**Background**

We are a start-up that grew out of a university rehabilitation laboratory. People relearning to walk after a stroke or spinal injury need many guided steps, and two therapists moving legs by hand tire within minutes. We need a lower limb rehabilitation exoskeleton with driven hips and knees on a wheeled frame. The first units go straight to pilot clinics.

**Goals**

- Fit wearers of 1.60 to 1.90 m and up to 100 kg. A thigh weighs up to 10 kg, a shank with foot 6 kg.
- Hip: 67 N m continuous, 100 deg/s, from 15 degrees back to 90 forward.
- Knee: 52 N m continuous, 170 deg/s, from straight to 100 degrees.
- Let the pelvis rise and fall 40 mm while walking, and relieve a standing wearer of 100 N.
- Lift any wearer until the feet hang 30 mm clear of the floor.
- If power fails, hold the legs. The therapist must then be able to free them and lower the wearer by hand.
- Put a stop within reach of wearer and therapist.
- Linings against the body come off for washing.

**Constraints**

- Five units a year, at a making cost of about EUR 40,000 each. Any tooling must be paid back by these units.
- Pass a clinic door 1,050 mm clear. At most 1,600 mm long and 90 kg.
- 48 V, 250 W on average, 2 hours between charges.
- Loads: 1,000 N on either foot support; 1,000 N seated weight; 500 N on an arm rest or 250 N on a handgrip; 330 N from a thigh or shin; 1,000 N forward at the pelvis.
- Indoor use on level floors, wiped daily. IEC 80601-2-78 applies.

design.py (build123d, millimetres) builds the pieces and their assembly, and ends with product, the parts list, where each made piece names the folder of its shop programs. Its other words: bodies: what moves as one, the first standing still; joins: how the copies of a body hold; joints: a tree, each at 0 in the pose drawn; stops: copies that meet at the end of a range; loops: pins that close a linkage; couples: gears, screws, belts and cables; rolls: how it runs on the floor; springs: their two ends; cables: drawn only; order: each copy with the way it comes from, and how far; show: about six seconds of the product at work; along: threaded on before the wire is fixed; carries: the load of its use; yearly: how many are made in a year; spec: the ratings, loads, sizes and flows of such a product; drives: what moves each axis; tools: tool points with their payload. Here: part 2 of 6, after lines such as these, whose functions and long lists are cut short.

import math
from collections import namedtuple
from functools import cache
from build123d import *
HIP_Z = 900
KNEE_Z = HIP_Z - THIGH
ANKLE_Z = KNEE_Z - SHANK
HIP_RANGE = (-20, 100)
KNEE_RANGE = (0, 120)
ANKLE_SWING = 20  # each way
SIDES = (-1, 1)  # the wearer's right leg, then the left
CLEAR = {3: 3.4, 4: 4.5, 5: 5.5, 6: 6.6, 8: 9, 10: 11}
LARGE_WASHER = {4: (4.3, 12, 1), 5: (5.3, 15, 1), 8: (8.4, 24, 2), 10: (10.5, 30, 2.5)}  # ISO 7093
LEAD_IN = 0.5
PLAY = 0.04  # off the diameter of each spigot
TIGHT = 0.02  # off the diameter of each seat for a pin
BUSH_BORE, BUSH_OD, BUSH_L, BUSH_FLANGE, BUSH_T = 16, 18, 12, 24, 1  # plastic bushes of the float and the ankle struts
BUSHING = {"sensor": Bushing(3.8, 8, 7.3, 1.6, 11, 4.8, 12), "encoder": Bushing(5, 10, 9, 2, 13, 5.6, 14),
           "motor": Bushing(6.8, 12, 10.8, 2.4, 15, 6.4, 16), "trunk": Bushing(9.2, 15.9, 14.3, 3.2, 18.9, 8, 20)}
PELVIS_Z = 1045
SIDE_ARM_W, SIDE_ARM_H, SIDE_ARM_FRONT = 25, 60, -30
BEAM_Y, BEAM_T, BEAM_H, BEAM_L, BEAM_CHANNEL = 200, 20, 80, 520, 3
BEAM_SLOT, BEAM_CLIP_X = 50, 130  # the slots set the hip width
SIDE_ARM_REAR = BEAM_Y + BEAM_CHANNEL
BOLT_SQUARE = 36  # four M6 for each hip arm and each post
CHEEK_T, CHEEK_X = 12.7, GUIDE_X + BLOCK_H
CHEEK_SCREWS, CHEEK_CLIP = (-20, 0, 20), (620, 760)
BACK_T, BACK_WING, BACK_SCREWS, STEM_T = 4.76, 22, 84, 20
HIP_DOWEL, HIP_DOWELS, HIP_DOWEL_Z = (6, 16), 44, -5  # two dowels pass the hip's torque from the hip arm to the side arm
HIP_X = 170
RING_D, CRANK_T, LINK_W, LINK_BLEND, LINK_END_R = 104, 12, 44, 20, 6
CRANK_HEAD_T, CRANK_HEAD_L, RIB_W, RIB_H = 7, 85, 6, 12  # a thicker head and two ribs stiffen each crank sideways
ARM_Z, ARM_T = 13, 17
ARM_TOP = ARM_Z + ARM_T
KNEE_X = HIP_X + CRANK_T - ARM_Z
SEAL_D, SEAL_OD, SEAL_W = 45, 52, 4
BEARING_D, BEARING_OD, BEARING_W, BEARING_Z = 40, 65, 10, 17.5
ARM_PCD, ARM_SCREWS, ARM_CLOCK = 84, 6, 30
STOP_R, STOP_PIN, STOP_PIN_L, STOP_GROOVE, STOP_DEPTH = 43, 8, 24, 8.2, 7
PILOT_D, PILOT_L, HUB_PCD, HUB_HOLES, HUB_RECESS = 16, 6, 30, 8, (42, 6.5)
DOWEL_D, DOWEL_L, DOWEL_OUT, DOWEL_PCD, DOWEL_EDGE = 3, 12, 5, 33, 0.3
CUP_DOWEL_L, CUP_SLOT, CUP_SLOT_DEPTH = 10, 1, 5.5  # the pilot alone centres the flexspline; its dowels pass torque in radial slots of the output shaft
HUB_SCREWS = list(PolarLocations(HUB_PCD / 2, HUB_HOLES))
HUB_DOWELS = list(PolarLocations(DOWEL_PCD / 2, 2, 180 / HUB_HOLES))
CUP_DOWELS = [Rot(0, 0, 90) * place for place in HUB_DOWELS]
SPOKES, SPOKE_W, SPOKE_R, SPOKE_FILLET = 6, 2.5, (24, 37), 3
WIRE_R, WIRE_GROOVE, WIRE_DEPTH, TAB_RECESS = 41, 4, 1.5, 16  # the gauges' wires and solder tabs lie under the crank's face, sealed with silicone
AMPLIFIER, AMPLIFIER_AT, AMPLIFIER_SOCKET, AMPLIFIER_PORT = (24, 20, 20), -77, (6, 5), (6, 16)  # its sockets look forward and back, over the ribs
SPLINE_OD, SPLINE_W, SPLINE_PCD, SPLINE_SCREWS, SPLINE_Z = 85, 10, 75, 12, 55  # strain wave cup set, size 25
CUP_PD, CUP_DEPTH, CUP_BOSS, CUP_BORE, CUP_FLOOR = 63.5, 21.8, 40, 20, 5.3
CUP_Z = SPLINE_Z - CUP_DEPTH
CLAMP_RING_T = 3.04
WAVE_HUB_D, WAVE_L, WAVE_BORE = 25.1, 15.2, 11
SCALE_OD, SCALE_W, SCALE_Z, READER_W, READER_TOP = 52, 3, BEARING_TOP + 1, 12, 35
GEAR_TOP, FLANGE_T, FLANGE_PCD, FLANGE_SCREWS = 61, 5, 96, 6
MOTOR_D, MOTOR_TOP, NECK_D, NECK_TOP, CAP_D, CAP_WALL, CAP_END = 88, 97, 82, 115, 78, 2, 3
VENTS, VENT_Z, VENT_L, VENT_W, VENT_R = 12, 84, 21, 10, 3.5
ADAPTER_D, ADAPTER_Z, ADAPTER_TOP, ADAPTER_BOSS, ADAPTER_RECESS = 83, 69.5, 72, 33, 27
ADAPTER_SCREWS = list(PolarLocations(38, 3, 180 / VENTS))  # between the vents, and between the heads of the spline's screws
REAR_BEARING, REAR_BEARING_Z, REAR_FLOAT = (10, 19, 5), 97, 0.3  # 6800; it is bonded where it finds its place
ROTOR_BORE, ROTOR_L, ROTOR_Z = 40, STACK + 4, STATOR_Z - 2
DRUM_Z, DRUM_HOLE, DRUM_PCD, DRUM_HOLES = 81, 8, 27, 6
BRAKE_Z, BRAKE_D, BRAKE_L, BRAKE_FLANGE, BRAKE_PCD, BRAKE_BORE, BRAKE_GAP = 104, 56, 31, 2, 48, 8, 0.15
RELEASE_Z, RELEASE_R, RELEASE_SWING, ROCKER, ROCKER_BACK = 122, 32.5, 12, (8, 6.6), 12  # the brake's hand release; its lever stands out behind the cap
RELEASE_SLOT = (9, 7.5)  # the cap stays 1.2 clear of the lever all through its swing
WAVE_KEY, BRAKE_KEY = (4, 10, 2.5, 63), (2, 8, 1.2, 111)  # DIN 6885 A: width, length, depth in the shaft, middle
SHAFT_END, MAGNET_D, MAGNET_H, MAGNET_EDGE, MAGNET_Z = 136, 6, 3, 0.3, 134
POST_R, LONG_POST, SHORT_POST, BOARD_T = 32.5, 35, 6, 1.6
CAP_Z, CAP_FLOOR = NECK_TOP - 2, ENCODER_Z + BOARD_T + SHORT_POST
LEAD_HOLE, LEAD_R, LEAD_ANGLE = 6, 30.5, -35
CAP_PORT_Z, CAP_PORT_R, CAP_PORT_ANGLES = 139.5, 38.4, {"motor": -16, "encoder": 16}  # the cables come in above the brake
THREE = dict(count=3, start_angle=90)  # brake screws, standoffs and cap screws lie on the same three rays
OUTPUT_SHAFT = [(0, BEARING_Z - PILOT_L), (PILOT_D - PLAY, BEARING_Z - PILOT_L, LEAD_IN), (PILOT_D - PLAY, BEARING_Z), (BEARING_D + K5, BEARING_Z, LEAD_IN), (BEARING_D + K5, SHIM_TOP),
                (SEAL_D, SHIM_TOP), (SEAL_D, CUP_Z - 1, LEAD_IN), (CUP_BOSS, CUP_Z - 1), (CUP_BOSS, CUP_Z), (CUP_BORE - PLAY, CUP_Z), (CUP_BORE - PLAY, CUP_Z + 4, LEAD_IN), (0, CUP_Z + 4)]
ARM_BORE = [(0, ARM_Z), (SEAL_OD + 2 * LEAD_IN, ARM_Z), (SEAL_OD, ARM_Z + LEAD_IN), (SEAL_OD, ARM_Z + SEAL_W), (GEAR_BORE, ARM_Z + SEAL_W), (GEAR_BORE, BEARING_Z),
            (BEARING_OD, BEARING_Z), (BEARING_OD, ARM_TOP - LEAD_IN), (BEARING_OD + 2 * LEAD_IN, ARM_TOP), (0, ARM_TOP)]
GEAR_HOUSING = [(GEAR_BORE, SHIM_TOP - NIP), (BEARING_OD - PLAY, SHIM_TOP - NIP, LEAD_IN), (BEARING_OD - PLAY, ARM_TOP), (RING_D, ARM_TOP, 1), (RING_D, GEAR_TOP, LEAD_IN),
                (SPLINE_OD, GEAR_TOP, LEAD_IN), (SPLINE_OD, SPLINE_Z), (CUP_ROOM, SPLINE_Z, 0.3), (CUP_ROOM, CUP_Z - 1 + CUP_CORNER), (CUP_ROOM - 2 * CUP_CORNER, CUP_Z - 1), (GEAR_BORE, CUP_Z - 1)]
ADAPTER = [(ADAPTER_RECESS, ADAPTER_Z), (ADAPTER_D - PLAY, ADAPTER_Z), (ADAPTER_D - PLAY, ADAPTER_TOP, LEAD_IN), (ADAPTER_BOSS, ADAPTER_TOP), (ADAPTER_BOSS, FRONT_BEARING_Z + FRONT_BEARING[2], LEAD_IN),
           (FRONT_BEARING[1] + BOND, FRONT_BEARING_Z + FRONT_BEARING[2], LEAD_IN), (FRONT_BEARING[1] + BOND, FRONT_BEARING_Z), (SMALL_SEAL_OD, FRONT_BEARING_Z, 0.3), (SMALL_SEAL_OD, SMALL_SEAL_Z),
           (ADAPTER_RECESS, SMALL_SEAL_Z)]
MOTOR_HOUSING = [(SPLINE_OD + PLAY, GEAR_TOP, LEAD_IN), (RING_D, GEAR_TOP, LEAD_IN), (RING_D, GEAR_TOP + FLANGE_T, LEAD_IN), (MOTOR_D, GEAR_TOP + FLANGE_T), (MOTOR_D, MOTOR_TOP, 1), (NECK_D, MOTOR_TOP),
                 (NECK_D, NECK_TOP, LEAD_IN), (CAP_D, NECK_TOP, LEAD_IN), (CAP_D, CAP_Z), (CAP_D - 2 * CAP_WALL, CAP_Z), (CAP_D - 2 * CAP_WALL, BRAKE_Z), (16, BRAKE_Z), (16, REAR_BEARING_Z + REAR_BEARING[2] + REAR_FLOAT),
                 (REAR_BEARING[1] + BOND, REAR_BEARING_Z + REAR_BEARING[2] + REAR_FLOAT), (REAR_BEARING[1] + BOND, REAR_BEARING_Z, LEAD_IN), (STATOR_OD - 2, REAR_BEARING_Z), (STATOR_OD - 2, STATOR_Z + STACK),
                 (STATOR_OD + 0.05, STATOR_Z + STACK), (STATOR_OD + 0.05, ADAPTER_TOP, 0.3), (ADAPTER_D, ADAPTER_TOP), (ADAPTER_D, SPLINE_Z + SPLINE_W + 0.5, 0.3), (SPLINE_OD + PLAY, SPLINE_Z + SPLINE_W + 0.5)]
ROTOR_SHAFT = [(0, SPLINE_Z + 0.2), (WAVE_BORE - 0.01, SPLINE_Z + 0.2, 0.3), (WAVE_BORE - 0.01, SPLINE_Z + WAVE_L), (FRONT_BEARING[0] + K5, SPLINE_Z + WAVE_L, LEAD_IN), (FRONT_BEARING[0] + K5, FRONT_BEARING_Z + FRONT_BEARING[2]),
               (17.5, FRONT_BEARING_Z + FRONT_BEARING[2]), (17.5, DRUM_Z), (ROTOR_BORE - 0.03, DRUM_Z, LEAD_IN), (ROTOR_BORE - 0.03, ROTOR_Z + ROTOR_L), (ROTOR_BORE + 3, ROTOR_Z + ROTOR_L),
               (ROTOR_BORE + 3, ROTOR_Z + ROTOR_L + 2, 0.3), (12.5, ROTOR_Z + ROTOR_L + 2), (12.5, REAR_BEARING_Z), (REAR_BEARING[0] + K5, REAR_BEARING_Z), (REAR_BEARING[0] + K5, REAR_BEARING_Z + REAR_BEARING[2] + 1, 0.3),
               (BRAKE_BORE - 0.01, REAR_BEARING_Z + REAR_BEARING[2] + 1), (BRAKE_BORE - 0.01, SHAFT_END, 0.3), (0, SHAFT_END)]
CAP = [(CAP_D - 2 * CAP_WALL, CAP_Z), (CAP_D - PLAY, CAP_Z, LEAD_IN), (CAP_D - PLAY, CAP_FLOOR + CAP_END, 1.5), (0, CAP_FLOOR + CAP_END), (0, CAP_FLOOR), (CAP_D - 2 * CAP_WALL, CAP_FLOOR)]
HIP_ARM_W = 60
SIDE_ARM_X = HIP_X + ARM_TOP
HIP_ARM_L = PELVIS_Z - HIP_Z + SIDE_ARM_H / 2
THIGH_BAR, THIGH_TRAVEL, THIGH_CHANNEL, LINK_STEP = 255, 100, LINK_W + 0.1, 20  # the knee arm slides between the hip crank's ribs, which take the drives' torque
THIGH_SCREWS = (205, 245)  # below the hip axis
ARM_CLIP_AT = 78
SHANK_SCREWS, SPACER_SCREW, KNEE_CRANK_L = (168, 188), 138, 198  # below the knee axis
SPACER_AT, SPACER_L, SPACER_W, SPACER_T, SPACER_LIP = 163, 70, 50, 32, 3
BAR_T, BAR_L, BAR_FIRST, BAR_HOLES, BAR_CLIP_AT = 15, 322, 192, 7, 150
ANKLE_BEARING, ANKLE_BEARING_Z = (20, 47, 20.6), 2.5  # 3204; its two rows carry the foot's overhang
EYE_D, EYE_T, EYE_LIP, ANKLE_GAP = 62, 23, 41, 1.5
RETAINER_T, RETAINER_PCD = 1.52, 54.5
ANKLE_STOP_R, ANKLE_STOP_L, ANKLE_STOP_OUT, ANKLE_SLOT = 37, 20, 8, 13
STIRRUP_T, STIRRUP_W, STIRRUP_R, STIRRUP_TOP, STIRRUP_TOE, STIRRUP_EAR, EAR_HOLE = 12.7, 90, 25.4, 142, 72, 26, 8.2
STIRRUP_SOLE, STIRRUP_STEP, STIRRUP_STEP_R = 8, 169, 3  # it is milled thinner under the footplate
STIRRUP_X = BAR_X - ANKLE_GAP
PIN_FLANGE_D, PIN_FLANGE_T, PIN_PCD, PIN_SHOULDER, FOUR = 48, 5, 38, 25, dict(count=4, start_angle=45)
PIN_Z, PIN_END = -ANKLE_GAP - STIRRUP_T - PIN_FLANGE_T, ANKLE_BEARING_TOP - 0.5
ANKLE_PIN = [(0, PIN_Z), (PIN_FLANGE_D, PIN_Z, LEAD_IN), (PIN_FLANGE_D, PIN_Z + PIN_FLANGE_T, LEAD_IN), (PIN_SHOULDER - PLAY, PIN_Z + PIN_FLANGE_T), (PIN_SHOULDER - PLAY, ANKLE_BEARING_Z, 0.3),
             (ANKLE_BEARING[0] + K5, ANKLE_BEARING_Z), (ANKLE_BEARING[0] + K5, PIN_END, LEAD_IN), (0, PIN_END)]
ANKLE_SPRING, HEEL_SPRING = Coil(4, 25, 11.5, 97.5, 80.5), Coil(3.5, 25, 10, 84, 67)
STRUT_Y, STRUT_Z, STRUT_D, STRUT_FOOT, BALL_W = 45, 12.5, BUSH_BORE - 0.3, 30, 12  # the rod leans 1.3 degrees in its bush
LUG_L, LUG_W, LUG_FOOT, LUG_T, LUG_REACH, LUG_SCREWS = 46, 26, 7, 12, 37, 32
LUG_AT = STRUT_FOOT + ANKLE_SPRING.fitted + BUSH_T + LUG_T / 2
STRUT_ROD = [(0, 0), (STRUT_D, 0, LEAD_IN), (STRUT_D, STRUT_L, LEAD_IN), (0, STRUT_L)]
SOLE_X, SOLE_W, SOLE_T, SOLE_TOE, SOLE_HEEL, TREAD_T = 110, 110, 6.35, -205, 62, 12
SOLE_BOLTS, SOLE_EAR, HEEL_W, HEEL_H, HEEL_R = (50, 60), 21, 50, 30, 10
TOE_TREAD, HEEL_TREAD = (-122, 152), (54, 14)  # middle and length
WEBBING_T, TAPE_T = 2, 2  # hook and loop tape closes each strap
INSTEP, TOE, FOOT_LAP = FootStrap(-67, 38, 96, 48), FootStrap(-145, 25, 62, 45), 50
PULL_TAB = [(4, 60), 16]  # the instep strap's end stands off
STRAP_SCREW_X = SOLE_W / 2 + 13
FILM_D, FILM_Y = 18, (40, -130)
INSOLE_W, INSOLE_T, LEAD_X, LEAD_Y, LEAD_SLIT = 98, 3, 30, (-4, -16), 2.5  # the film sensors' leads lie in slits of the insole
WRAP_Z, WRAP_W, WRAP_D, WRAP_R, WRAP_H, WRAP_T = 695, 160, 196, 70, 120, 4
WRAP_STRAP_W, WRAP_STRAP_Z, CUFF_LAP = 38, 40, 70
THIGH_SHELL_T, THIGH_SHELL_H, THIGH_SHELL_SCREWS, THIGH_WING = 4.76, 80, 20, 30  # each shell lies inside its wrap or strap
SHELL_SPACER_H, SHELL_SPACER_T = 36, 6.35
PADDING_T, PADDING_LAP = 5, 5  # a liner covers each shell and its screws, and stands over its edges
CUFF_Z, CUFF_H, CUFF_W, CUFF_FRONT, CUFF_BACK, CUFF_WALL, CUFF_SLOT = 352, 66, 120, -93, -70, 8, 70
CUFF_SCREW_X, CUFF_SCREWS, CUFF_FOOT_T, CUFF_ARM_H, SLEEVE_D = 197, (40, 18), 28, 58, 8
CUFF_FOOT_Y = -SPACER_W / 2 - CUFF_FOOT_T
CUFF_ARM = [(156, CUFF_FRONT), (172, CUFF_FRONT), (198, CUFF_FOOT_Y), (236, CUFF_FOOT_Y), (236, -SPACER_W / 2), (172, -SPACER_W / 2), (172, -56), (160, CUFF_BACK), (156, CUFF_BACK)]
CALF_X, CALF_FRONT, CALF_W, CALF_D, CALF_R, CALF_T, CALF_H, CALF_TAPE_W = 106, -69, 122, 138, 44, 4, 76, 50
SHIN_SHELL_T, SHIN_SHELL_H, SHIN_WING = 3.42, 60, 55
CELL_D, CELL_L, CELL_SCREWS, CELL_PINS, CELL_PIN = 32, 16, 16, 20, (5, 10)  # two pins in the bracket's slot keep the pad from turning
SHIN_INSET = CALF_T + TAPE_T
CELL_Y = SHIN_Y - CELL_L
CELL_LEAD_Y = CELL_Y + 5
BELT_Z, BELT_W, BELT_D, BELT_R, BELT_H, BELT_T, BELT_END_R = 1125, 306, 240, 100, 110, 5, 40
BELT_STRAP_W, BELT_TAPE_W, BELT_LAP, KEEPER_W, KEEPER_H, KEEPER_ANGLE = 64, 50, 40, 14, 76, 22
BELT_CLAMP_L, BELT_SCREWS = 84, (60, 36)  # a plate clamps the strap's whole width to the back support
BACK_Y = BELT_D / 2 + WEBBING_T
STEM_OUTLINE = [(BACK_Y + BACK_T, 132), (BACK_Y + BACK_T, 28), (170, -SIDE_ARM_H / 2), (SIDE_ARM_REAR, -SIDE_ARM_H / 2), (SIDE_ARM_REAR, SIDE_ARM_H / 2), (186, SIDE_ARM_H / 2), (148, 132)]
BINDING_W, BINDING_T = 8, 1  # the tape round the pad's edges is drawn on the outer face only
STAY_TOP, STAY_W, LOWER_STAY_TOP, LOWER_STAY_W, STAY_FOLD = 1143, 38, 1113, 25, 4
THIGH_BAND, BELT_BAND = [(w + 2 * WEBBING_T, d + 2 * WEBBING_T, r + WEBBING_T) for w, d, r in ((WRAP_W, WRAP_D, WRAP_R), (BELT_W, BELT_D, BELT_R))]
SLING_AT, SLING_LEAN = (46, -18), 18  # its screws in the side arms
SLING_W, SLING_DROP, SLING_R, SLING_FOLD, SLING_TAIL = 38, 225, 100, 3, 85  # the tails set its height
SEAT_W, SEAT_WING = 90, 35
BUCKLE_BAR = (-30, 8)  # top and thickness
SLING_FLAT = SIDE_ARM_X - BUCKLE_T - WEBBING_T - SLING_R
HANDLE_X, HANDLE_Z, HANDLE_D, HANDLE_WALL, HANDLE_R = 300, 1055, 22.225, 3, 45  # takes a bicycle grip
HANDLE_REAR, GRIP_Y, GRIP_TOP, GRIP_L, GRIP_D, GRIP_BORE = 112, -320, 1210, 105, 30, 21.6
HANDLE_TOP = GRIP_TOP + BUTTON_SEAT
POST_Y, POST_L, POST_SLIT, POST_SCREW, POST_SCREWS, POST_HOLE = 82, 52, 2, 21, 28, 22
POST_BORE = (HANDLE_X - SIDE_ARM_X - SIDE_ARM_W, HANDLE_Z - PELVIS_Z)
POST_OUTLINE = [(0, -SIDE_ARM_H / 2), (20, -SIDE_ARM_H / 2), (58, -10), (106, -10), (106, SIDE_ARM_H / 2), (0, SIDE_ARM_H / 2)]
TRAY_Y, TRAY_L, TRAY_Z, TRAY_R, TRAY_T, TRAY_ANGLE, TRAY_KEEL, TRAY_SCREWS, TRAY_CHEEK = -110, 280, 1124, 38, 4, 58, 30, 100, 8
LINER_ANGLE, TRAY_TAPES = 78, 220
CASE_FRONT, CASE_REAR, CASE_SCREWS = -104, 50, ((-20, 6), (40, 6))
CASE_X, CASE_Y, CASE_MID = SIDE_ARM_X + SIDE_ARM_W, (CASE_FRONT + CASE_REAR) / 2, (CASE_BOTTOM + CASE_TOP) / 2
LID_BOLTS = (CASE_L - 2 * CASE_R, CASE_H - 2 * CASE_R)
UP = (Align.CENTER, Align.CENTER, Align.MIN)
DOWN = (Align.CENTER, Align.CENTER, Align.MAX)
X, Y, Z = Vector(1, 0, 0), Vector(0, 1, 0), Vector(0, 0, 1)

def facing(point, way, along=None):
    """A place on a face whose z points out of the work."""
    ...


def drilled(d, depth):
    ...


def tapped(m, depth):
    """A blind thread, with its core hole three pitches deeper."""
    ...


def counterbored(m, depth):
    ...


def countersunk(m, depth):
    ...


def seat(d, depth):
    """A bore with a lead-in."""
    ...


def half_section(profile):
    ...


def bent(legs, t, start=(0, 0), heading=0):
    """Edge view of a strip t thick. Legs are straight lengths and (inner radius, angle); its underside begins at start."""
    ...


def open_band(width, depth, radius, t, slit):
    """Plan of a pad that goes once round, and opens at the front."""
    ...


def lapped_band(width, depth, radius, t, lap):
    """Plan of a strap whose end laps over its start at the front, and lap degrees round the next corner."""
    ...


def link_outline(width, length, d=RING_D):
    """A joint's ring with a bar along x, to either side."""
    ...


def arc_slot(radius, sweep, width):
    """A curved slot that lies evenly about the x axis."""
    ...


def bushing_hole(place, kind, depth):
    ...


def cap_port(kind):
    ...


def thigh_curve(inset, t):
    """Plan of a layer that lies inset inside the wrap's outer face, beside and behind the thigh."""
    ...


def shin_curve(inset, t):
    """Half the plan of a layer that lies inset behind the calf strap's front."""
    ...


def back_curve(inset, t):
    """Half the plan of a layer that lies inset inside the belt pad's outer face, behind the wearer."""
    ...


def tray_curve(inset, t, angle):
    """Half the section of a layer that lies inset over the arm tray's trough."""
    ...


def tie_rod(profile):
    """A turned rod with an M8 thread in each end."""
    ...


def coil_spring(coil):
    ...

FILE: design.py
def make_pelvis_beam():
    """Its rear face lies on z = 0, the channel faces the wearer."""
    floor = BEAM_T - BEAM_CHANNEL
    with BuildPart() as beam:
        with BuildSketch():
            RectangleRounded(BEAM_L, BEAM_H, 5)
            with GridLocations(2 * SIDE_ARM_X + SIDE_ARM_W, BOLT_SQUARE, 2, 2):
                SlotCenterToCenter(BEAM_SLOT, CLEAR[8], mode=Mode.SUBTRACT)
        extrude(amount=BEAM_T)
        with Locations((0, 0, floor)):
            Box(BEAM_L, SIDE_ARM_H + 0.2, BEAM_CHANNEL, align=UP, mode=Mode.SUBTRACT)
        with Locations(*[(s * (CHEEK_X + CHEEK_T / 2), y, floor) for s in SIDES for y in CHEEK_SCREWS]):
            counterbored(6, floor)
        with Locations((0, 0, floor)):
            with GridLocations(0, BOLT_SQUARE, 1, 2):
                drilled(CLEAR[8], floor)
            with GridLocations(2 * BEAM_CLIP_X, 0, 2, 1):
                drilled(4, floor)
    return beam.part


def make_side_arm():
    """Its origin is over the hip axis."""
    with BuildPart() as arm:
        with Locations((0, (SIDE_ARM_FRONT + SIDE_ARM_REAR) / 2, 0)):
            Box(SIDE_ARM_W, SIDE_ARM_REAR - SIDE_ARM_FRONT, SIDE_ARM_H)
        fillet(arm.edges().filter_by(Axis.X).group_by(Axis.Y)[0], 6)
        for y, d in ((0, 6), (POST_Y, CLEAR[6])):
            with Locations(facing((SIDE_ARM_W / 2, y, 0), X)), GridLocations(BOLT_SQUARE, BOLT_SQUARE, 2, 2):
                drilled(d, SIDE_ARM_W)
        with Locations(*[facing((SIDE_ARM_W / 2, y, z), X) for y, z in CASE_SCREWS]):
            drilled(4, SIDE_ARM_W)
        with Locations(facing((SIDE_ARM_W / 2, 0, HIP_DOWEL_Z), X)), GridLocations(0, HIP_DOWELS, 1, 2):
            drilled(HIP_DOWEL[0] - TIGHT, SIDE_ARM_W)
        with Locations(facing((SIDE_ARM_W / 2, *SLING_AT), X)):
            drilled(8, SIDE_ARM_W)
        with Locations(facing((0, SIDE_ARM_REAR, 0), Y)), GridLocations(0, BOLT_SQUARE, 1, 2):
            tapped(8, 20)
        with Locations((0, 0, SIDE_ARM_H / 2)):
            tapped(5, 11)
    return arm.part


def make_back_stem():
    """Drawn flat: x to the rear, y up from the beam's middle. Its foot sits in the beam's channel."""
    with BuildPart() as stem:
        with BuildSketch() as outline:
            Polygon(*STEM_OUTLINE, align=None)
            fillet(outline.vertices().filter_by(lambda v: BACK_Y + BACK_T + 1 < v.X < BEAM_Y), 12)
        extrude(amount=STEM_T / 2, both=True)
        with Locations(facing((SIDE_ARM_REAR, 0, 0), X)), GridLocations(0, BOLT_SQUARE, 1, 2):
            tapped(8, 20)
        with Locations(facing((BACK_Y + BACK_T, BELT_Z - PELVIS_Z, 0), -X)), GridLocations(0, BACK_SCREWS, 1, 2):
            tapped(5, 17)
    return stem.part


def make_back_support():
    """Drawn about the middle of the belt."""
    with BuildPart() as support:
        extrude(back_curve(-WEBBING_T - BACK_T, BACK_T), amount=BELT_H / 2, both=True)
        mirror(about=Plane.YZ)
        fillet(support.edges().filter_by(lambda e: abs(e.length - BACK_T) < 0.01), 10)
        with Locations(facing((0, BACK_Y, 0), -Y)):
            with GridLocations(*BELT_SCREWS, 2, 2):
                drilled(CLEAR[5], BACK_T)
            with GridLocations(0, BACK_SCREWS, 1, 2):
                countersunk(5, BACK_T)
    return support.part


def make_belt_clamp():
    """It lies on the belt strap, in a window of the pad."""
    with BuildPart() as clamp:
        with BuildSketch():
            RectangleRounded(BELT_CLAMP_L, BELT_STRAP_W, 4)
        extrude(amount=BACK_T)
        with Locations((0, 0, BACK_T)), GridLocations(*BELT_SCREWS, 2, 2):
            countersunk(5, BACK_T)
    return clamp.part


# ================================================================ Drive
def fixed_arm(width, length, clock, travel):
    """The ring that carries the output bearing, with a hole for the stop pin on either side."""
    with BuildPart() as arm:
        extrude(Plane.XY.offset(ARM_Z) * link_outline(width, length), amount=ARM_T, dir=Z)
        revolve(half_section(ARM_BORE), Axis.Z, mode=Mode.SUBTRACT)
        with Locations(facing((0, 0, ARM_Z), -Z)), PolarLocations(ARM_PCD / 2, ARM_SCREWS, clock):
            counterbored(5, ARM_T)
        with Locations(*[Rot(0, 0, s * sum(travel) / 2) * Pos(STOP_R, 0, ARM_TOP) for s in SIDES]):
            drilled(STOP_PIN - TIGHT, ARM_T)
        with Locations((ARM_CLIP_AT, 0, ARM_TOP)):
            drilled(4, ARM_T)
    return arm.part


def make_hip_arm():
    with BuildPart() as arm:
        add(fixed_arm(HIP_ARM_W, HIP_ARM_L, 0, HIP_RANGE))
        with Locations(facing((PELVIS_Z - HIP_Z, 0, ARM_Z), -Z)):
            drilled(5, ARM_T)  # for the belt's lower stay
            with GridLocations(BOLT_SQUARE, BOLT_SQUARE, 2, 2):
                counterbored(6, ARM_T)
            with Locations((HIP_DOWEL_Z, 0)), GridLocations(0, HIP_DOWELS, 1, 2):
                drilled(HIP_DOWEL[0] + 0.02, ARM_T)
    return arm.part


def make_knee_arm():
    """Its two screws are only slackened to set the thigh's length, so the lower leg stays on."""
    with BuildPart() as arm:
        add(fixed_arm(LINK_W, THIGH_BAR, ARM_CLOCK, KNEE_RANGE))
        with BuildSketch(Plane.XY.offset(ARM_Z)), Locations(((sum(THIGH_SCREWS) - THIGH_TRAVEL) / 2, 0)):
            SlotCenterToCenter(THIGH_SCREWS[1] - THIGH_SCREWS[0] + THIGH_TRAVEL, CLEAR[8])
        extrude(amount=ARM_T, mode=Mode.SUBTRACT)
    return arm.part


def crank(width, length, rib_end, travel):
    """The swinging arm. Its six spokes bend with the joint's torque."""
    outline, groove_end = link_outline(width, -length), AMPLIFIER_AT + AMPLIFIER[0] / 2 - WIRE_GROOVE
    with BuildPart() as arm:
        extrude(Plane.XY.offset(-CRANK_HEAD_T) * outline, amount=CRANK_HEAD_T + CRANK_T, dir=Z)
        with Locations((-CRANK_HEAD_L, 0, 0)):
            Box(length, RING_D, CRANK_HEAD_T, align=(Align.MAX, Align.CENTER, Align.MAX), mode=Mode.SUBTRACT)
        with BuildSketch(Plane.XY.offset(CRANK_T)), Locations((-(RING_D / 2 + rib_end) / 2, 0)), GridLocations(0, width - RIB_W, 1, 2):
            SlotOverall(rib_end - RING_D / 2, RIB_W)
        extrude(amount=RIB_H)
        revolve(half_section([(0, CRANK_T), (SEAL_D, CRANK_T), (SEAL_D, BEARING_Z, LEAD_IN), (0, BEARING_Z)]), Axis.Z)
        with Locations((0, 0, BEARING_Z)):
            seat(PILOT_D, BEARING_Z + CRANK_HEAD_T)
            for places, d in ((HUB_DOWELS, DOWEL_D + 0.02), (HUB_SCREWS, CLEAR[6])):
                with Locations(*places):
                    drilled(d, BEARING_Z + CRANK_HEAD_T)
        with Locations(facing((0, 0, -CRANK_HEAD_T), -Z)):
            drilled(*HUB_RECESS)
        with BuildSketch(Plane.XY.offset(CRANK_T)) as windows:
            Circle(SPOKE_R[1])
            Circle(SPOKE_R[0], mode=Mode.SUBTRACT)
            with PolarLocations(SPOKE_R[1], SPOKES, 90):
                Rectangle(SPOKE_R[1], SPOKE_W, mode=Mode.SUBTRACT)
            fillet(windows.vertices().filter_by(lambda v: abs(v.Y) > SPOKE_W), SPOKE_FILLET)
        extrude(amount=-CRANK_T - CRANK_HEAD_T, mode=Mode.SUBTRACT)
        extrude(Plane.XY.offset(CRANK_T) * arc_slot(STOP_R, travel[1] - travel[0], STOP_GROOVE), amount=STOP_DEPTH, dir=-Z, mode=Mode.SUBTRACT)  # the stop pin runs here
        with BuildSketch(Plane.XY.offset(CRANK_T)):  # the way of the gauges' wires
            add(arc_slot(WIRE_R, 180, WIRE_GROOVE), rotation=180)
            with GridLocations(0, 2 * WIRE_R, 1, 2):
                Circle(TAB_RECESS / 2)
            SlotCenterPoint(((groove_end - WIRE_R - 1) / 2, 0), (groove_end, 0), WIRE_GROOVE)
        extrude(amount=-WIRE_DEPTH, mode=Mode.SUBTRACT)
        with Locations((AMPLIFIER_AT, 0, CRANK_T)):
            tapped(4, 12)
    return arm.part


def make_hip_crank():
    with BuildPart() as arm:
        add(crank(THIGH_CHANNEL + 2 * RIB_W, THIGH_BAR, THIGH_BAR - LINK_END_R, HIP_RANGE))
        with Locations(*[(-x, 0, CRANK_T) for x in THIGH_SCREWS]):
            drilled(8, CRANK_T)
        with Locations((WRAP_Z - HIP_Z, 0, CRANK_T)), GridLocations(THIGH_SHELL_SCREWS, 0, 2, 1):
            drilled(5, CRANK_T)
    return arm.part


def make_knee_crank():
    with BuildPart() as arm:
        add(crank(LINK_W, KNEE_CRANK_L, SPACER_AT - SPACER_L / 2 - 1, KNEE_RANGE))
        with Locations(*[(-x, 0, CRANK_T) for x in (*SHANK_SCREWS, SPACER_SCREW)]):
            drilled(6, CRANK_T)
    return arm.part


def make_output_shaft():
    """The crank's screws and dowels go in from one face, the flexspline's from the other."""
    with BuildPart() as shaft:
        revolve(half_section(OUTPUT_SHAFT), Axis.Z)
        for places, d in ((HUB_SCREWS, 6), (HUB_DOWELS, DOWEL_D - TIGHT)):
            with Locations((0, 0, CUP_Z)), Locations(*places):
                drilled(d, CUP_Z - BEARING_Z)
        with BuildSketch(Plane.XY.offset(CUP_Z)), Locations(*CUP_DOWELS):
            SlotCenterToCenter(CUP_SLOT, DOWEL_D + PLAY)
        extrude(amount=-CUP_SLOT_DEPTH, mode=Mode.SUBTRACT)
    return shaft.part


def make_clamp_ring():
    with BuildPart() as ring:
        with BuildSketch():
            Circle(CUP_BOSS / 2)
            Circle(CUP_BORE / 2, mode=Mode.SUBTRACT)
            with Locations(*HUB_SCREWS):
                Circle(CLEAR[6] / 2, mode=Mode.SUBTRACT)
        extrude(amount=CLAMP_RING_T)
    return ring.part


def make_gear_housing():
    with BuildPart() as housing:
        revolve(half_section(GEAR_HOUSING), Axis.Z)
        with Locations(facing((0, 0, ARM_TOP), -Z)), PolarLocations(ARM_PCD / 2, ARM_SCREWS, ARM_CLOCK):
            tapped(5, 10.5)
        with Locations((0, 0, SPLINE_Z)), PolarLocations(SPLINE_PCD / 2, SPLINE_SCREWS):
            tapped(4, 8)
        with Locations((0, 0, GEAR_TOP)), PolarLocations(FLANGE_PCD / 2, FLANGE_SCREWS):
            tapped(4, 9.5)
        with Locations((RING_D / 2, 0, READER_TOP)):  # the output encoder's reader lies in this slot
            Box(RING_D, READER_W + 0.1, READER_TOP, align=DOWN, mode=Mode.SUBTRACT)
    return housing.part


def make_adapter():
    with BuildPart() as adapter:
        revolve(half_section(ADAPTER), Axis.Z)
        with Locations((0, 0, ADAPTER_TOP)), Locations(*ADAPTER_SCREWS):
            drilled(CLEAR[3], ADAPTER_TOP - ADAPTER_Z)
    return adapter.part


def make_motor_housing():
    wall = BRAKE_Z - REAR_BEARING_Z
    with BuildPart() as housing:
        revolve(half_section(MOTOR_HOUSING), Axis.Z)
        with Locations((0, 0, GEAR_TOP + FLANGE_T)), PolarLocations(FLANGE_PCD / 2, FLANGE_SCREWS):
            drilled(CLEAR[4], FLANGE_T)
        with Locations(*[p * facing((0, 0, ADAPTER_TOP), -Z) for p in ADAPTER_SCREWS]):
            tapped(3, 7)
        for r in (BRAKE_PCD / 2, POST_R):
            with Locations((0, 0, BRAKE_Z)), PolarLocations(r, **THREE):
                drilled(3, wall)
        with Locations(Rot(0, 0, LEAD_ANGLE) * Pos(0, -LEAD_R, BRAKE_Z)):
            drilled(LEAD_HOLE, wall)
        with BuildSketch(*[Plane(p * Pos(0, 0, VENT_Z) * Rot(0, 90, 0)) for p in PolarLocations(MOTOR_D / 2, VENTS)]):
            RectangleRounded(VENT_L, VENT_W, VENT_R)
        extrude(amount=-12, mode=Mode.SUBTRACT)
    return housing.part


def make_rotor_shaft():
    with BuildPart() as shaft:
        revolve(half_section(ROTOR_SHAFT), Axis.Z)
        with Locations((0, 0, ROTOR_Z + ROTOR_L + 2)), PolarLocations(DRUM_PCD / 2, DRUM_HOLES):
            drilled(DRUM_HOLE, ROTOR_L)
        for (wide, long, deep, z), d in ((WAVE_KEY, WAVE_BORE), (BRAKE_KEY, BRAKE_BORE)):
            with BuildSketch(facing((0, d / 2, z), Y, Z)):
                SlotOverall(long, wide)
            extrude(amount=-deep, mode=Mode.SUBTRACT)
        with Locations(facing((0, 0, ROTOR_SHAFT[0][1]), -Z)):
            tapped(4, 8)
        with Locations((0, 0, SHAFT_END)):
            drilled(MAGNET_D + 0.1, SHAFT_END - MAGNET_Z)
    return shaft.part


def make_cap():
    with BuildPart() as cap:
        revolve(half_section(CAP), Axis.Z)
        with Locations((0, 0, CAP_FLOOR + CAP_END)), PolarLocations(POST_R, **THREE):
            drilled(CLEAR[3], CAP_END)
        for kind in CAP_PORT_ANGLES:
            with Locations(cap_port(kind)):
                Cylinder(BUSHING[kind].head / 2 + 0.5, CAP_WALL, align=UP, mode=Mode.SUBTRACT)  # a flat for the bushing's head
            bushing_hole(cap_port(kind), kind, 2 * CAP_WALL)
        long, wide = RELEASE_SLOT
        with BuildSketch(facing((0, -CAP_D / 2, RELEASE_Z + (long - wide) / 2), -Y, Z)):
            SlotOverall(long, wide)
        extrude(amount=-2 * CAP_WALL, mode=Mode.SUBTRACT)
    return cap.part


def make_encoder_board():
    """Three-cornered, so that the cables pass beside it."""
    with BuildPart() as board:
        with BuildSketch() as outline:
            RegularPolygon(POST_R + 8, 3, rotation=90)
            fillet(outline.vertices(), 4)
            with PolarLocations(POST_R, **THREE):
                Circle(1.6, mode=Mode.SUBTRACT)
        extrude(amount=BOARD_T)
    return board.part


# ================================================================ Shank and foot
def make_shank_spacer():
    """z = 0 lies on the knee crank, x runs up the leg."""
    with BuildPart() as spacer:
        with BuildSketch(Plane.XY.offset(-SPACER_LIP)):
            RectangleRounded(SPACER_L, SPACER_W, 2)
        extrude(amount=SPACER_T + 2 * SPACER_LIP)
        Box(SPACER_L, LINK_W + 0.2, SPACER_LIP, align=DOWN, mode=Mode.SUBTRACT)
        with Locations((0, 0, SPACER_T)):
            Box(SPACER_L, LINK_W + 0.2, SPACER_LIP, align=UP, mode=Mode.SUBTRACT)
        with Locations(*[(SPACER_AT - x, 0, SPACER_T) for x in SHANK_SCREWS]):
            drilled(CLEAR[6], SPACER_T)
        with Locations((SPACER_AT - SPACER_SCREW, 0, SPACER_T)):
            counterbored(6, SPACER_T)
        for way in (Y, -Y):  # the cuff bracket fits either side
            with Locations(facing(Vector(CUFF_Z - KNEE_Z + SPACER_AT, 0, CUFF_SCREW_X - KNEE_X - CRANK_T) + way * SPACER_W / 2, way)), GridLocations(*CUFF_SCREWS, 2, 2):
                tapped(5, 13)
    return spacer.part


def make_shank_bar():
    """The ankle's axis is z, x runs up the leg."""
    with BuildPart() as bar:
        extrude(link_outline(LINK_W, BAR_L, EYE_D), amount=BAR_T, dir=Z)
        Cylinder(EYE_D / 2, EYE_T, align=UP)
        with Locations((0, 0, EYE_T)):
            drilled(EYE_LIP, EYE_T)
            seat(ANKLE_BEARING[1], EYE_T - ANKLE_BEARING_Z)
            with PolarLocations(RETAINER_PCD / 2, **FOUR):
                tapped(3, 8)
        with Locations((0, 0, BAR_T)):
            with Locations((ANKLE_STOP_R, 0)):
                drilled(STOP_PIN - TIGHT, BAR_T)
            with Locations((BAR_CLIP_AT, 0)):
                drilled(4, BAR_T)
            with Locations(*[(BAR_FIRST + k * LINK_STEP, 0) for k in range(BAR_HOLES)]):
                drilled(CLEAR[6], BAR_T)
        with Locations(*[facing((LUG_AT, s * LINK_W / 2, BAR_T / 2), s * Y) for s in SIDES]), GridLocations(LUG_SCREWS, 0, 2, 1):  # the strut's lug fits either edge
            tapped(5, 11)
    return bar.part


def make_bearing_retainer():
    with BuildPart() as retainer:
        with BuildSketch():
            Circle(EYE_D / 2)
            Circle(EYE_LIP / 2, mode=Mode.SUBTRACT)
            with PolarLocations(RETAINER_PCD / 2, **FOUR):
                Circle(CLEAR[3] / 2, mode=Mode.SUBTRACT)
        extrude(amount=RETAINER_T)
    return retainer.part


def make_strut_lug():
    """z = 0 lies on the bar's rear edge, x runs along the leg, y outward."""
    with BuildPart() as lug:
        Box(LUG_L, LUG_W, LUG_FOOT, align=UP)
        Box(LUG_T, LUG_W, LUG_REACH, align=UP)
        with Locations(*[facing((way * LUG_T / 2, 0, STRUT_Y - LINK_W / 2), way * X) for way in (-1, 1)]):
            seat(BUSH_OD, LUG_T)
        with Locations((0, BAR_T / 2 - STRUT_Z, LUG_FOOT)), GridLocations(LUG_SCREWS, 0, 2, 1):
            countersunk(5, LUG_FOOT)
    return lug.part


def make_strut_rod():
    return tie_rod(STRUT_ROD)


def make_ankle_pin():
    """Its flange is screwed to the stirrup, so that the journal carries the foot's overhang."""
    with BuildPart() as pin:
        revolve(half_section(ANKLE_PIN), Axis.Z)
        with Locations((0, 0, PIN_Z + PIN_FLANGE_T)), PolarLocations(PIN_PCD / 2, **FOUR):
            drilled(CLEAR[5], PIN_FLANGE_T)
        with Locations((0, 0, PIN_END)):
            tapped(10, 16)
    return pin.part

def make_stirrup():
    """x outward from the robot's middle, y up from the floor."""
    low, reach = TREAD_T - STIRRUP_SOLE, STIRRUP_R + STIRRUP_T
    sweep = 2 * ANKLE_SWING - math.degrees((ANKLE_SLOT - STOP_PIN - 0.6) / ANKLE_STOP_R)
    outside = facing((STIRRUP_X, ANKLE_Z, 0), X, Y)
    with BuildPart() as stirrup:
        extrude(bent([STIRRUP_X - STIRRUP_TOE - reach, (STIRRUP_R, 90), STIRRUP_TOP - low - reach], STIRRUP_T, (STIRRUP_TOE, low)), amount=STIRRUP_W / 2, both=True)
        fillet(stirrup.edges().filter_by(Axis.X).group_by(Axis.Y)[-1], 28)
        fillet(stirrup.edges().filter_by(Axis.Y).group_by(Axis.X)[0], 6)
        with BuildSketch(), Locations((STIRRUP_STEP, TREAD_T)):  # the footplate's seat
            RectangleRounded(STIRRUP_STEP, STIRRUP_T, STIRRUP_STEP_R, align=(Align.MAX, Align.MIN))
        extrude(amount=STIRRUP_W, both=True, mode=Mode.SUBTRACT)
        with BuildSketch(outside):  # an ear on either side, for the strut of the left or the right leg
            SlotCenterToCenter(2 * STRUT_Y, STIRRUP_EAR, rotation=90)
        extrude(amount=-STIRRUP_T)
        extrude(outside * arc_slot(ANKLE_STOP_R, sweep, ANKLE_SLOT), amount=STIRRUP_T, dir=-X, mode=Mode.SUBTRACT)
        with Locations(outside):
            drilled(PIN_SHOULDER, STIRRUP_T)
            with PolarLocations(PIN_PCD / 2, **FOUR):
                drilled(5, STIRRUP_T)
            with GridLocations(0, 2 * STRUT_Y, 1, 2):
                drilled(EAR_HOLE, STIRRUP_T)
        with Locations(facing((SOLE_X, low, 0), -Y)), GridLocations(*SOLE_BOLTS, 2, 2):
            countersunk(5, STIRRUP_SOLE)
    return stirrup.part


def make_footplate():
    """Its origin lies on its underside, in line with the ankle."""
    with BuildPart() as plate:
        with BuildSketch() as outline:
            with Locations((0, (SOLE_TOE + SOLE_HEEL) / 2)):
                Rectangle(SOLE_W, SOLE_HEEL - SOLE_TOE)
            fillet(outline.vertices().group_by(Axis.Y)[0], 35)
            fillet(outline.vertices().group_by(Axis.Y)[-1], 12)
            for strap in (INSTEP, TOE):
                with Locations((0, strap.y)):
                    RectangleRounded(SOLE_W + 2 * SOLE_EAR, strap.width + 4, 4)
                    with GridLocations(2 * STRAP_SCREW_X, 0, 2, 1):
                        Circle(2, mode=Mode.SUBTRACT)
            with GridLocations(*SOLE_BOLTS, 2, 2):
                Circle(2.5, mode=Mode.SUBTRACT)
        extrude(amount=SOLE_T)
        extrude(Plane.YZ * bent([4, (HEEL_R, 90), HEEL_H], SOLE_T, (SOLE_HEEL, 0)), amount=HEEL_W / 2, both=True)
        fillet(plate.edges().filter_by(Axis.Y).group_by(Axis.Z)[-1], 10)
    return plate.part


def tread(length, radius):
    with BuildPart() as pad:
        with BuildSketch():
            RectangleRounded(SOLE_W - 12, length, radius)
        extrude(amount=TREAD_T)
    return pad.part


def make_toe_tread():
    return tread(TOE_TREAD[1], 30)


def make_heel_tread():
    return tread(HEEL_TREAD[1], 6)


def make_insole():
    """It lies over the film sensors; x is outward, and it is turned over for the other foot."""
    with BuildPart() as insole:
        with BuildSketch() as outline:
            with Locations((0, (SOLE_TOE + SOLE_HEEL) / 2)):
                Rectangle(INSOLE_W, SOLE_HEEL - SOLE_TOE - 6)
            fillet(outline.vertices().group_by(Axis.Y)[0], 32)
            fillet(outline.vertices().group_by(Axis.Y)[-1], 9)
            for strap in (INSTEP, TOE):  # ears that the foot straps' screws clamp, so that it comes off for washing
                with Locations((0, strap.y)):
                    RectangleRounded(SOLE_W + 2 * SOLE_EAR, strap.width, 4)
                    with GridLocations(2 * STRAP_SCREW_X, 0, 2, 1):
                        Circle(CLEAR[4] / 2, mode=Mode.SUBTRACT)
            for film, out in zip(FILM_Y, LEAD_Y):
                way, radius = math.copysign(1, out - film), 6
                run = [LEAD_X - FILM_D / 2 - radius - LEAD_SLIT / 2, (radius, 90 * way), abs(out - film) - 2 * radius - LEAD_SLIT, (radius, -90 * way), INSOLE_W / 2]
                add(bent(run, LEAD_SLIT, (FILM_D / 2, film - LEAD_SLIT / 2)), mode=Mode.SUBTRACT)
        extrude(amount=INSOLE_T / 2, both=True)
    return insole.part


def foot_strap(size, inset, end=(2,)):
    """One half of a strap: from an ear of the footplate over the foot and part of the way down; y is up. The inner half lies inset under the outer."""
    fold, radius = 3, size.radius - inset
    tab, rise, crown = SOLE_EAR - fold - WEBBING_T + inset, size.height - size.radius - fold - WEBBING_T, SOLE_W - 2 * size.radius
    with BuildPart() as strap:
        extrude(bent([tab, (fold, 90), rise, (radius, -90), crown, (radius, -FOOT_LAP), *end], WEBBING_T, (-SOLE_W / 2 - SOLE_EAR, 0)), amount=size.width / 2, both=True)
        with Locations(facing((-STRAP_SCREW_X, WEBBING_T, 0), Y)):
            drilled(CLEAR[4], WEBBING_T)
    return strap.part


def foot_tape(size):
    with BuildPart() as tape:
        extrude(bent([SOLE_W / 2 - size.radius, (size.radius - TAPE_T, -FOOT_LAP)], TAPE_T, (0, size.height - TAPE_T)), amount=size.width / 2, both=True)
        mirror(about=Plane.YZ)
    return tape.part


def make_instep_strap():
    return foot_strap(INSTEP, 0, PULL_TAB)


def make_instep_tongue():
    return foot_strap(INSTEP, WEBBING_T + TAPE_T)


def make_toe_strap():
    return foot_strap(TOE, 0)


def make_toe_tongue():
    return foot_strap(TOE, WEBBING_T + TAPE_T)


def make_ankle_spring():
    return coil_spring(ANKLE_SPRING)


def make_heel_spring():
    return coil_spring(HEEL_SPRING)


# ================================================================ Cuffs and belt
def make_thigh_shell():
    """Holds the thigh from the side and from behind; drawn about the thigh's middle."""
    with BuildPart() as shell:
        extrude(thigh_curve(WRAP_T, THIGH_SHELL_T), amount=THIGH_SHELL_H / 2, both=True)
        with Locations(facing((WRAP_W / 2 - WRAP_T - THIGH_SHELL_T, 0, 0), -X)), GridLocations(THIGH_SHELL_SCREWS, 0, 2, 1):
            countersunk(5, THIGH_SHELL_T)
    return shell.part


def make_thigh_liner():
    with BuildPart() as liner:
        extrude(thigh_curve(WRAP_T + THIGH_SHELL_T + TAPE_T, PADDING_T), amount=THIGH_SHELL_H / 2 + PADDING_LAP, both=True)
    return liner.part


def make_shell_spacer():
    """It passes through the wrap, between the shell and the hip crank."""
    with BuildPart() as spacer:
        with BuildSketch():
            RectangleRounded(SHELL_SPACER_H, LINK_W, 4)
            with GridLocations(THIGH_SHELL_SCREWS, 0, 2, 1):
                Circle(CLEAR[5] / 2, mode=Mode.SUBTRACT)
        extrude(amount=SHELL_SPACER_T)
    return spacer.part


def make_thigh_wrap():
    """Its window hangs on the shell's spacer; it comes off with the shell's two screws."""
    with BuildPart() as wrap:
        extrude(open_band(WRAP_W, WRAP_D, WRAP_R, WRAP_T, 1), amount=WRAP_H / 2, both=True)
        with BuildSketch(facing((WRAP_W / 2, 0, 0), X)):
            RectangleRounded(SHELL_SPACER_H + 1, LINK_W + 1, 4)
        extrude(amount=-WRAP_T, mode=Mode.SUBTRACT)
    return wrap.part


def make_thigh_strap():
    with BuildPart() as strap:
        extrude(lapped_band(*THIGH_BAND, WEBBING_T, CUFF_LAP), amount=WRAP_STRAP_W / 2, both=True)
    return strap.part


def make_cuff_bracket():
    """x from the robot's middle. The screw in its slot sets the shin pad sideways."""
    with BuildPart() as bracket:
        with BuildSketch() as plan:
            Polygon(*CUFF_ARM, align=None)
            fillet(plan.vertices().filter_by(lambda v: v.X > CUFF_ARM[0][0] + 5), 3)
        extrude(amount=CUFF_ARM_H / 2, both=True)
        front = facing((CALF_X, CUFF_FRONT, 0), -Y)
        with BuildSketch(front):
            RectangleRounded(CUFF_W, CUFF_H, 9)
        extrude(amount=CUFF_FRONT - CUFF_BACK)
        with BuildSketch(front):
            RectangleRounded(CUFF_W - 22, CUFF_H - 24, 7)
        extrude(amount=CUFF_FRONT - CELL_Y + CUFF_WALL, mode=Mode.SUBTRACT)
        with BuildSketch(facing((CALF_X, CELL_Y, 0), Y)):
            RectangleRounded(CUFF_W - 22, CUFF_H - 24, 7)
        extrude(amount=CUFF_BACK - CELL_Y, mode=Mode.SUBTRACT)
        with BuildSketch(front):
            SlotOverall(CUFF_SLOT, CLEAR[5])
        extrude(amount=CUFF_FRONT - CUFF_BACK, mode=Mode.SUBTRACT)
        with Locations((CALF_X, CELL_LEAD_Y, CUFF_H / 2)):
            drilled(5, CUFF_H)  # for the load cell's lead
        with Locations(facing((CUFF_SCREW_X, CUFF_FOOT_Y, 0), -Y, Z)), GridLocations(*CUFF_SCREWS, 2, 2):
            drilled(SLEEVE_D + 0.3, CUFF_FOOT_T)  # bonded steel sleeves take the screws' preload
            Cylinder(LARGE_WASHER[5][1] / 2 + 0.25, CUFF_FOOT_Y - CUFF_FRONT, align=UP, mode=Mode.SUBTRACT)
    return bracket.part


def make_shin_shell():
    with BuildPart() as shell:
        extrude(shin_curve(SHIN_INSET, SHIN_SHELL_T), amount=SHIN_SHELL_H / 2, both=True)
        mirror(about=Plane.YZ)
        with Locations(facing((0, SHIN_INSET + SHIN_SHELL_T, 0), Y)), GridLocations(CELL_SCREWS, CELL_SCREWS, 2, 2):
            countersunk(4, SHIN_SHELL_T)
    return shell.part


def shin_tape():
    """The hook and loop tape that holds the calf strap on the shell."""
    with BuildPart() as tape:
        extrude(shin_curve(CALF_T, TAPE_T), amount=CALF_TAPE_W / 2, both=True)
        mirror(about=Plane.YZ)
        with Locations(facing((0, SHIN_INSET, 0), Y)):
            drilled(CELL_D + 1, TAPE_T)
    return tape.part


def make_shin_liner():
    with BuildPart() as liner:
        extrude(shin_curve(SHIN_INSET + SHIN_SHELL_T + TAPE_T, PADDING_T), amount=SHIN_SHELL_H / 2 + PADDING_LAP, both=True)
        mirror(about=Plane.YZ)
    return liner.part


def make_calf_strap():
    """It goes round the shin shell, with the load cell through its hole and its lap behind the calf; it peels off once the shell's four screws are out."""
    with BuildPart() as strap:
        extrude(lapped_band(CALF_W, CALF_D, CALF_R, CALF_T, CUFF_LAP), amount=CALF_H / 2, both=True)
        with Locations(facing((0, CALF_D / 2, 0), Y)):
            drilled(CELL_D + 1, CALF_T)
    return strap.part


def make_belt_pad():
    with BuildPart() as pad:
        extrude(open_band(BELT_W, BELT_D, BELT_R, BELT_T, 1), amount=BELT_H / 2, both=True)
        fillet(pad.edges().filter_by(Axis.Y).filter_by(lambda e: abs(e.center().X) < 1), BELT_END_R)
        with BuildSketch(facing((0, BELT_D / 2, 0), Y)):
            RectangleRounded(BELT_CLAMP_L + 1, BELT_STRAP_W + 1, 4)
        extrude(amount=-BELT_T, mode=Mode.SUBTRACT)
    return pad.part


def make_belt_binding():
    """Along the pad's upper edge, and round its ends down to the strap."""
    outside = (BELT_W + 2 * BINDING_T, BELT_D + 2 * BINDING_T, BELT_R + BINDING_T, BINDING_T)
    with BuildPart() as inner:
        extrude(open_band(*outside, 1 + 2 * BINDING_W), amount=BELT_H / 2 - BINDING_W, both=True)
        fillet(inner.edges().filter_by(Axis.Y).filter_by(lambda e: abs(e.center().X) < 1 + BINDING_W), BELT_END_R - BINDING_W)
    with BuildPart() as binding:
        extrude(open_band(*outside, 1), amount=BELT_H / 2, both=True)
        fillet(binding.edges().filter_by(Axis.Y).filter_by(lambda e: abs(e.center().X) < 1), BELT_END_R)
        add(inner.part, mode=Mode.SUBTRACT)
        split(bisect_by=Plane.XY.offset(BELT_STRAP_W / 2))
    return binding.part


def make_back_liner():
    """It covers the belt's clamp."""
    with BuildPart() as liner:
        extrude(back_curve(BELT_T + TAPE_T, PADDING_T), amount=BELT_H / 2 - PADDING_LAP, both=True)
        mirror(about=Plane.YZ)
    return liner.part


def make_belt_strap():
    with BuildPart() as strap:
        extrude(lapped_band(*BELT_BAND, WEBBING_T, BELT_LAP), amount=BELT_STRAP_W / 2, both=True)
        with Locations(facing((0, BELT_D / 2, 0), -Y)), GridLocations(*BELT_SCREWS, 2, 2):
            drilled(CLEAR[5], WEBBING_T)
    return strap.part


def make_belt_keeper():
    """Drawn about the centre of the belt's corner."""
    radius = BELT_R + WEBBING_T
    with BuildPart() as keeper:
        extrude(bent([2, (radius, math.degrees((KEEPER_W - 4) / radius)), 2], WEBBING_T, (-2, -radius - WEBBING_T)), amount=KEEPER_H / 2, both=True)
    return keeper.part


def make_belt_stay():
    """From the belt's side down to the side arm at 45 degrees; x outward, y up."""
    fold, sewn, start = STAY_FOLD, 20, BELT_W / 2 + WEBBING_T
    floor = PELVIS_Z + SIDE_ARM_H / 2 - STAY_TOP
    drop = -floor - sewn - fold - WEBBING_T
    with BuildPart() as stay:
        extrude(bent([sewn, (fold, 45), drop * math.sqrt(2), (fold, 45), CASE_X - 1 - start - drop - fold - WEBBING_T], WEBBING_T, (start, 0), -90), amount=STAY_W / 2, both=True)
        with Locations(facing((SIDE_ARM_X + SIDE_ARM_W / 2, floor, 0), -Y)):
            drilled(CLEAR[5], WEBBING_T)
    return stay.part


def make_lower_stay():
    """From the belt's side down to the hip arm's inner face; x outward, y up."""
    start, face = BELT_W / 2 + WEBBING_T, HIP_X + ARM_Z
    slope = (face - WEBBING_T - start - (2 * STAY_FOLD + WEBBING_T) * (1 - math.cos(math.radians(45)))) * math.sqrt(2)
    with BuildPart() as stay:
        extrude(bent([15, (STAY_FOLD, 45), slope, (STAY_FOLD, -45), 35], WEBBING_T, (start, 0), -90), amount=LOWER_STAY_W / 2, both=True)
        with Locations(facing((face, PELVIS_Z - LOWER_STAY_TOP, 0), X)):
            drilled(CLEAR[5], WEBBING_T)
    return stay.part


def make_sling_strap():
    """From one buckle under the seat to the other; each end turns round its buckle's bar and hangs down. y runs up to the buckles' screws."""
    (top, bar), fold = BUCKLE_BAR, (SLING_FOLD, 90)
    rise = SLING_DROP - WEBBING_T - SLING_R + top - SLING_FOLD
    with BuildPart() as strap:
        extrude(bent([SLING_FLAT, (SLING_R, 90), rise, fold, bar - 2 * SLING_FOLD, fold, SLING_TAIL], WEBBING_T, (0, -SLING_DROP)), amount=SLING_W / 2, both=True)
        mirror(about=Plane.YZ)
    return strap.part


def make_sling_seat():
    with BuildPart() as pad:
        extrude(bent([SLING_FLAT, (SLING_R - PADDING_T, SEAT_WING), 2], PADDING_T, (0, WEBBING_T - SLING_DROP)), amount=SEAT_W / 2, both=True)
        mirror(about=Plane.YZ)
    return pad.part


# ================================================================ Arm rests and driver cases
def make_arm_post():
    """A slit clamp for the handle tube; x outward from the side arm, y up."""
    screw_x, ear = POST_BORE[0] + POST_SCREW, SIDE_ARM_H / 2 - POST_BORE[1]
    with BuildPart() as post:
        with BuildSketch() as outline:
            Polygon(*POST_OUTLINE, align=None)
            fillet(outline.vertices().filter_by(lambda v: 1 < v.X < POST_BORE[0]), 15)
            fillet(outline.vertices().group_by(Axis.X)[-1], 3)
            with Locations(POST_BORE):
                Circle((HANDLE_D + PLAY) / 2, mode=Mode.SUBTRACT)
                Rectangle(2 * POST_SCREW, POST_SLIT, align=(Align.MIN, Align.CENTER), mode=Mode.SUBTRACT)
            with Locations((POST_BORE[0] / 2 + 2, POST_BORE[1] - 4)):
                Circle(POST_HOLE / 2, mode=Mode.SUBTRACT)
        extrude(amount=POST_L / 2, both=True)
        with Locations(facing((0, 0, 0), -X)), GridLocations(BOLT_SQUARE, BOLT_SQUARE, 2, 2):
            tapped(6, 13)
        for way, d in ((-Y, CLEAR[6]), (Y, 6)):
            with Locations(facing(Vector(screw_x, POST_BORE[1], 0) + way * ear, way)), GridLocations(0, POST_SCREWS, 1, 2):
                drilled(d, ear)
    return post.part


def make_handle_tube():
    """Its origin is at the rear end."""
    reach, rise = GRIP_Y - HANDLE_REAR, HANDLE_TOP - HANDLE_Z
    with BuildPart() as tube:
        with BuildLine(Plane.YZ) as path:
            FilletPolyline((0, 0), (reach, 0), (reach, rise), radius=HANDLE_R)
        with BuildSketch(Plane.XZ):
            Circle(HANDLE_D / 2)
            Circle(HANDLE_D / 2 - HANDLE_WALL, mode=Mode.SUBTRACT)
        sweep(path=path.line)
        with Locations(facing((HANDLE_D / 2, TRAY_Y - HANDLE_REAR, 0), X)), GridLocations(0, TRAY_SCREWS, 1, 2):
            drilled(CLEAR[5], HANDLE_D)
    return tube.part


def make_arm_tray():
    """A trough on a keel that saddles the tube; drawn about the tube, along z."""
    centre = TRAY_Z - HANDLE_Z
    with BuildPart() as tray:
        extrude(bent([2, (TRAY_R, TRAY_ANGLE)], TRAY_T, (0, centre - TRAY_R - TRAY_T)), amount=TRAY_L / 2, both=True)
        mirror(about=Plane.YZ)
        with BuildSketch():
            Polygon((-TRAY_KEEL / 2, -TRAY_CHEEK), (TRAY_KEEL / 2, -TRAY_CHEEK), (TRAY_KEEL / 2, centre - TRAY_R), (0, centre - TRAY_R - TRAY_T / 2), (-TRAY_KEEL / 2, centre - TRAY_R), align=None)
            SlotCenterPoint((0, -TRAY_CHEEK), (0, 0), HANDLE_D, mode=Mode.SUBTRACT)
        extrude(amount=TRAY_L / 2, both=True)
        with Locations(facing((TRAY_KEEL / 2, 0, 0), X)), GridLocations(TRAY_SCREWS, 0, 2, 1):
            drilled(CLEAR[5], TRAY_KEEL)
        with Locations(facing((TRAY_KEEL / 2, PELVIS_Z + CASE_MID + LID_BOLTS[1] / 2 - HANDLE_Z, TRAY_Y - CASE_Y + LID_BOLTS[0] / 2), X)):
            drilled(8, TRAY_KEEL)  # a key reaches the screw of the case's lid
    return tray.part


def make_arm_liner():
    with BuildPart() as liner:
        extrude(tray_curve(TAPE_T, PADDING_T, LINER_ANGLE), amount=TRAY_L / 2, both=True)
        mirror(about=Plane.YZ)
    return liner.part
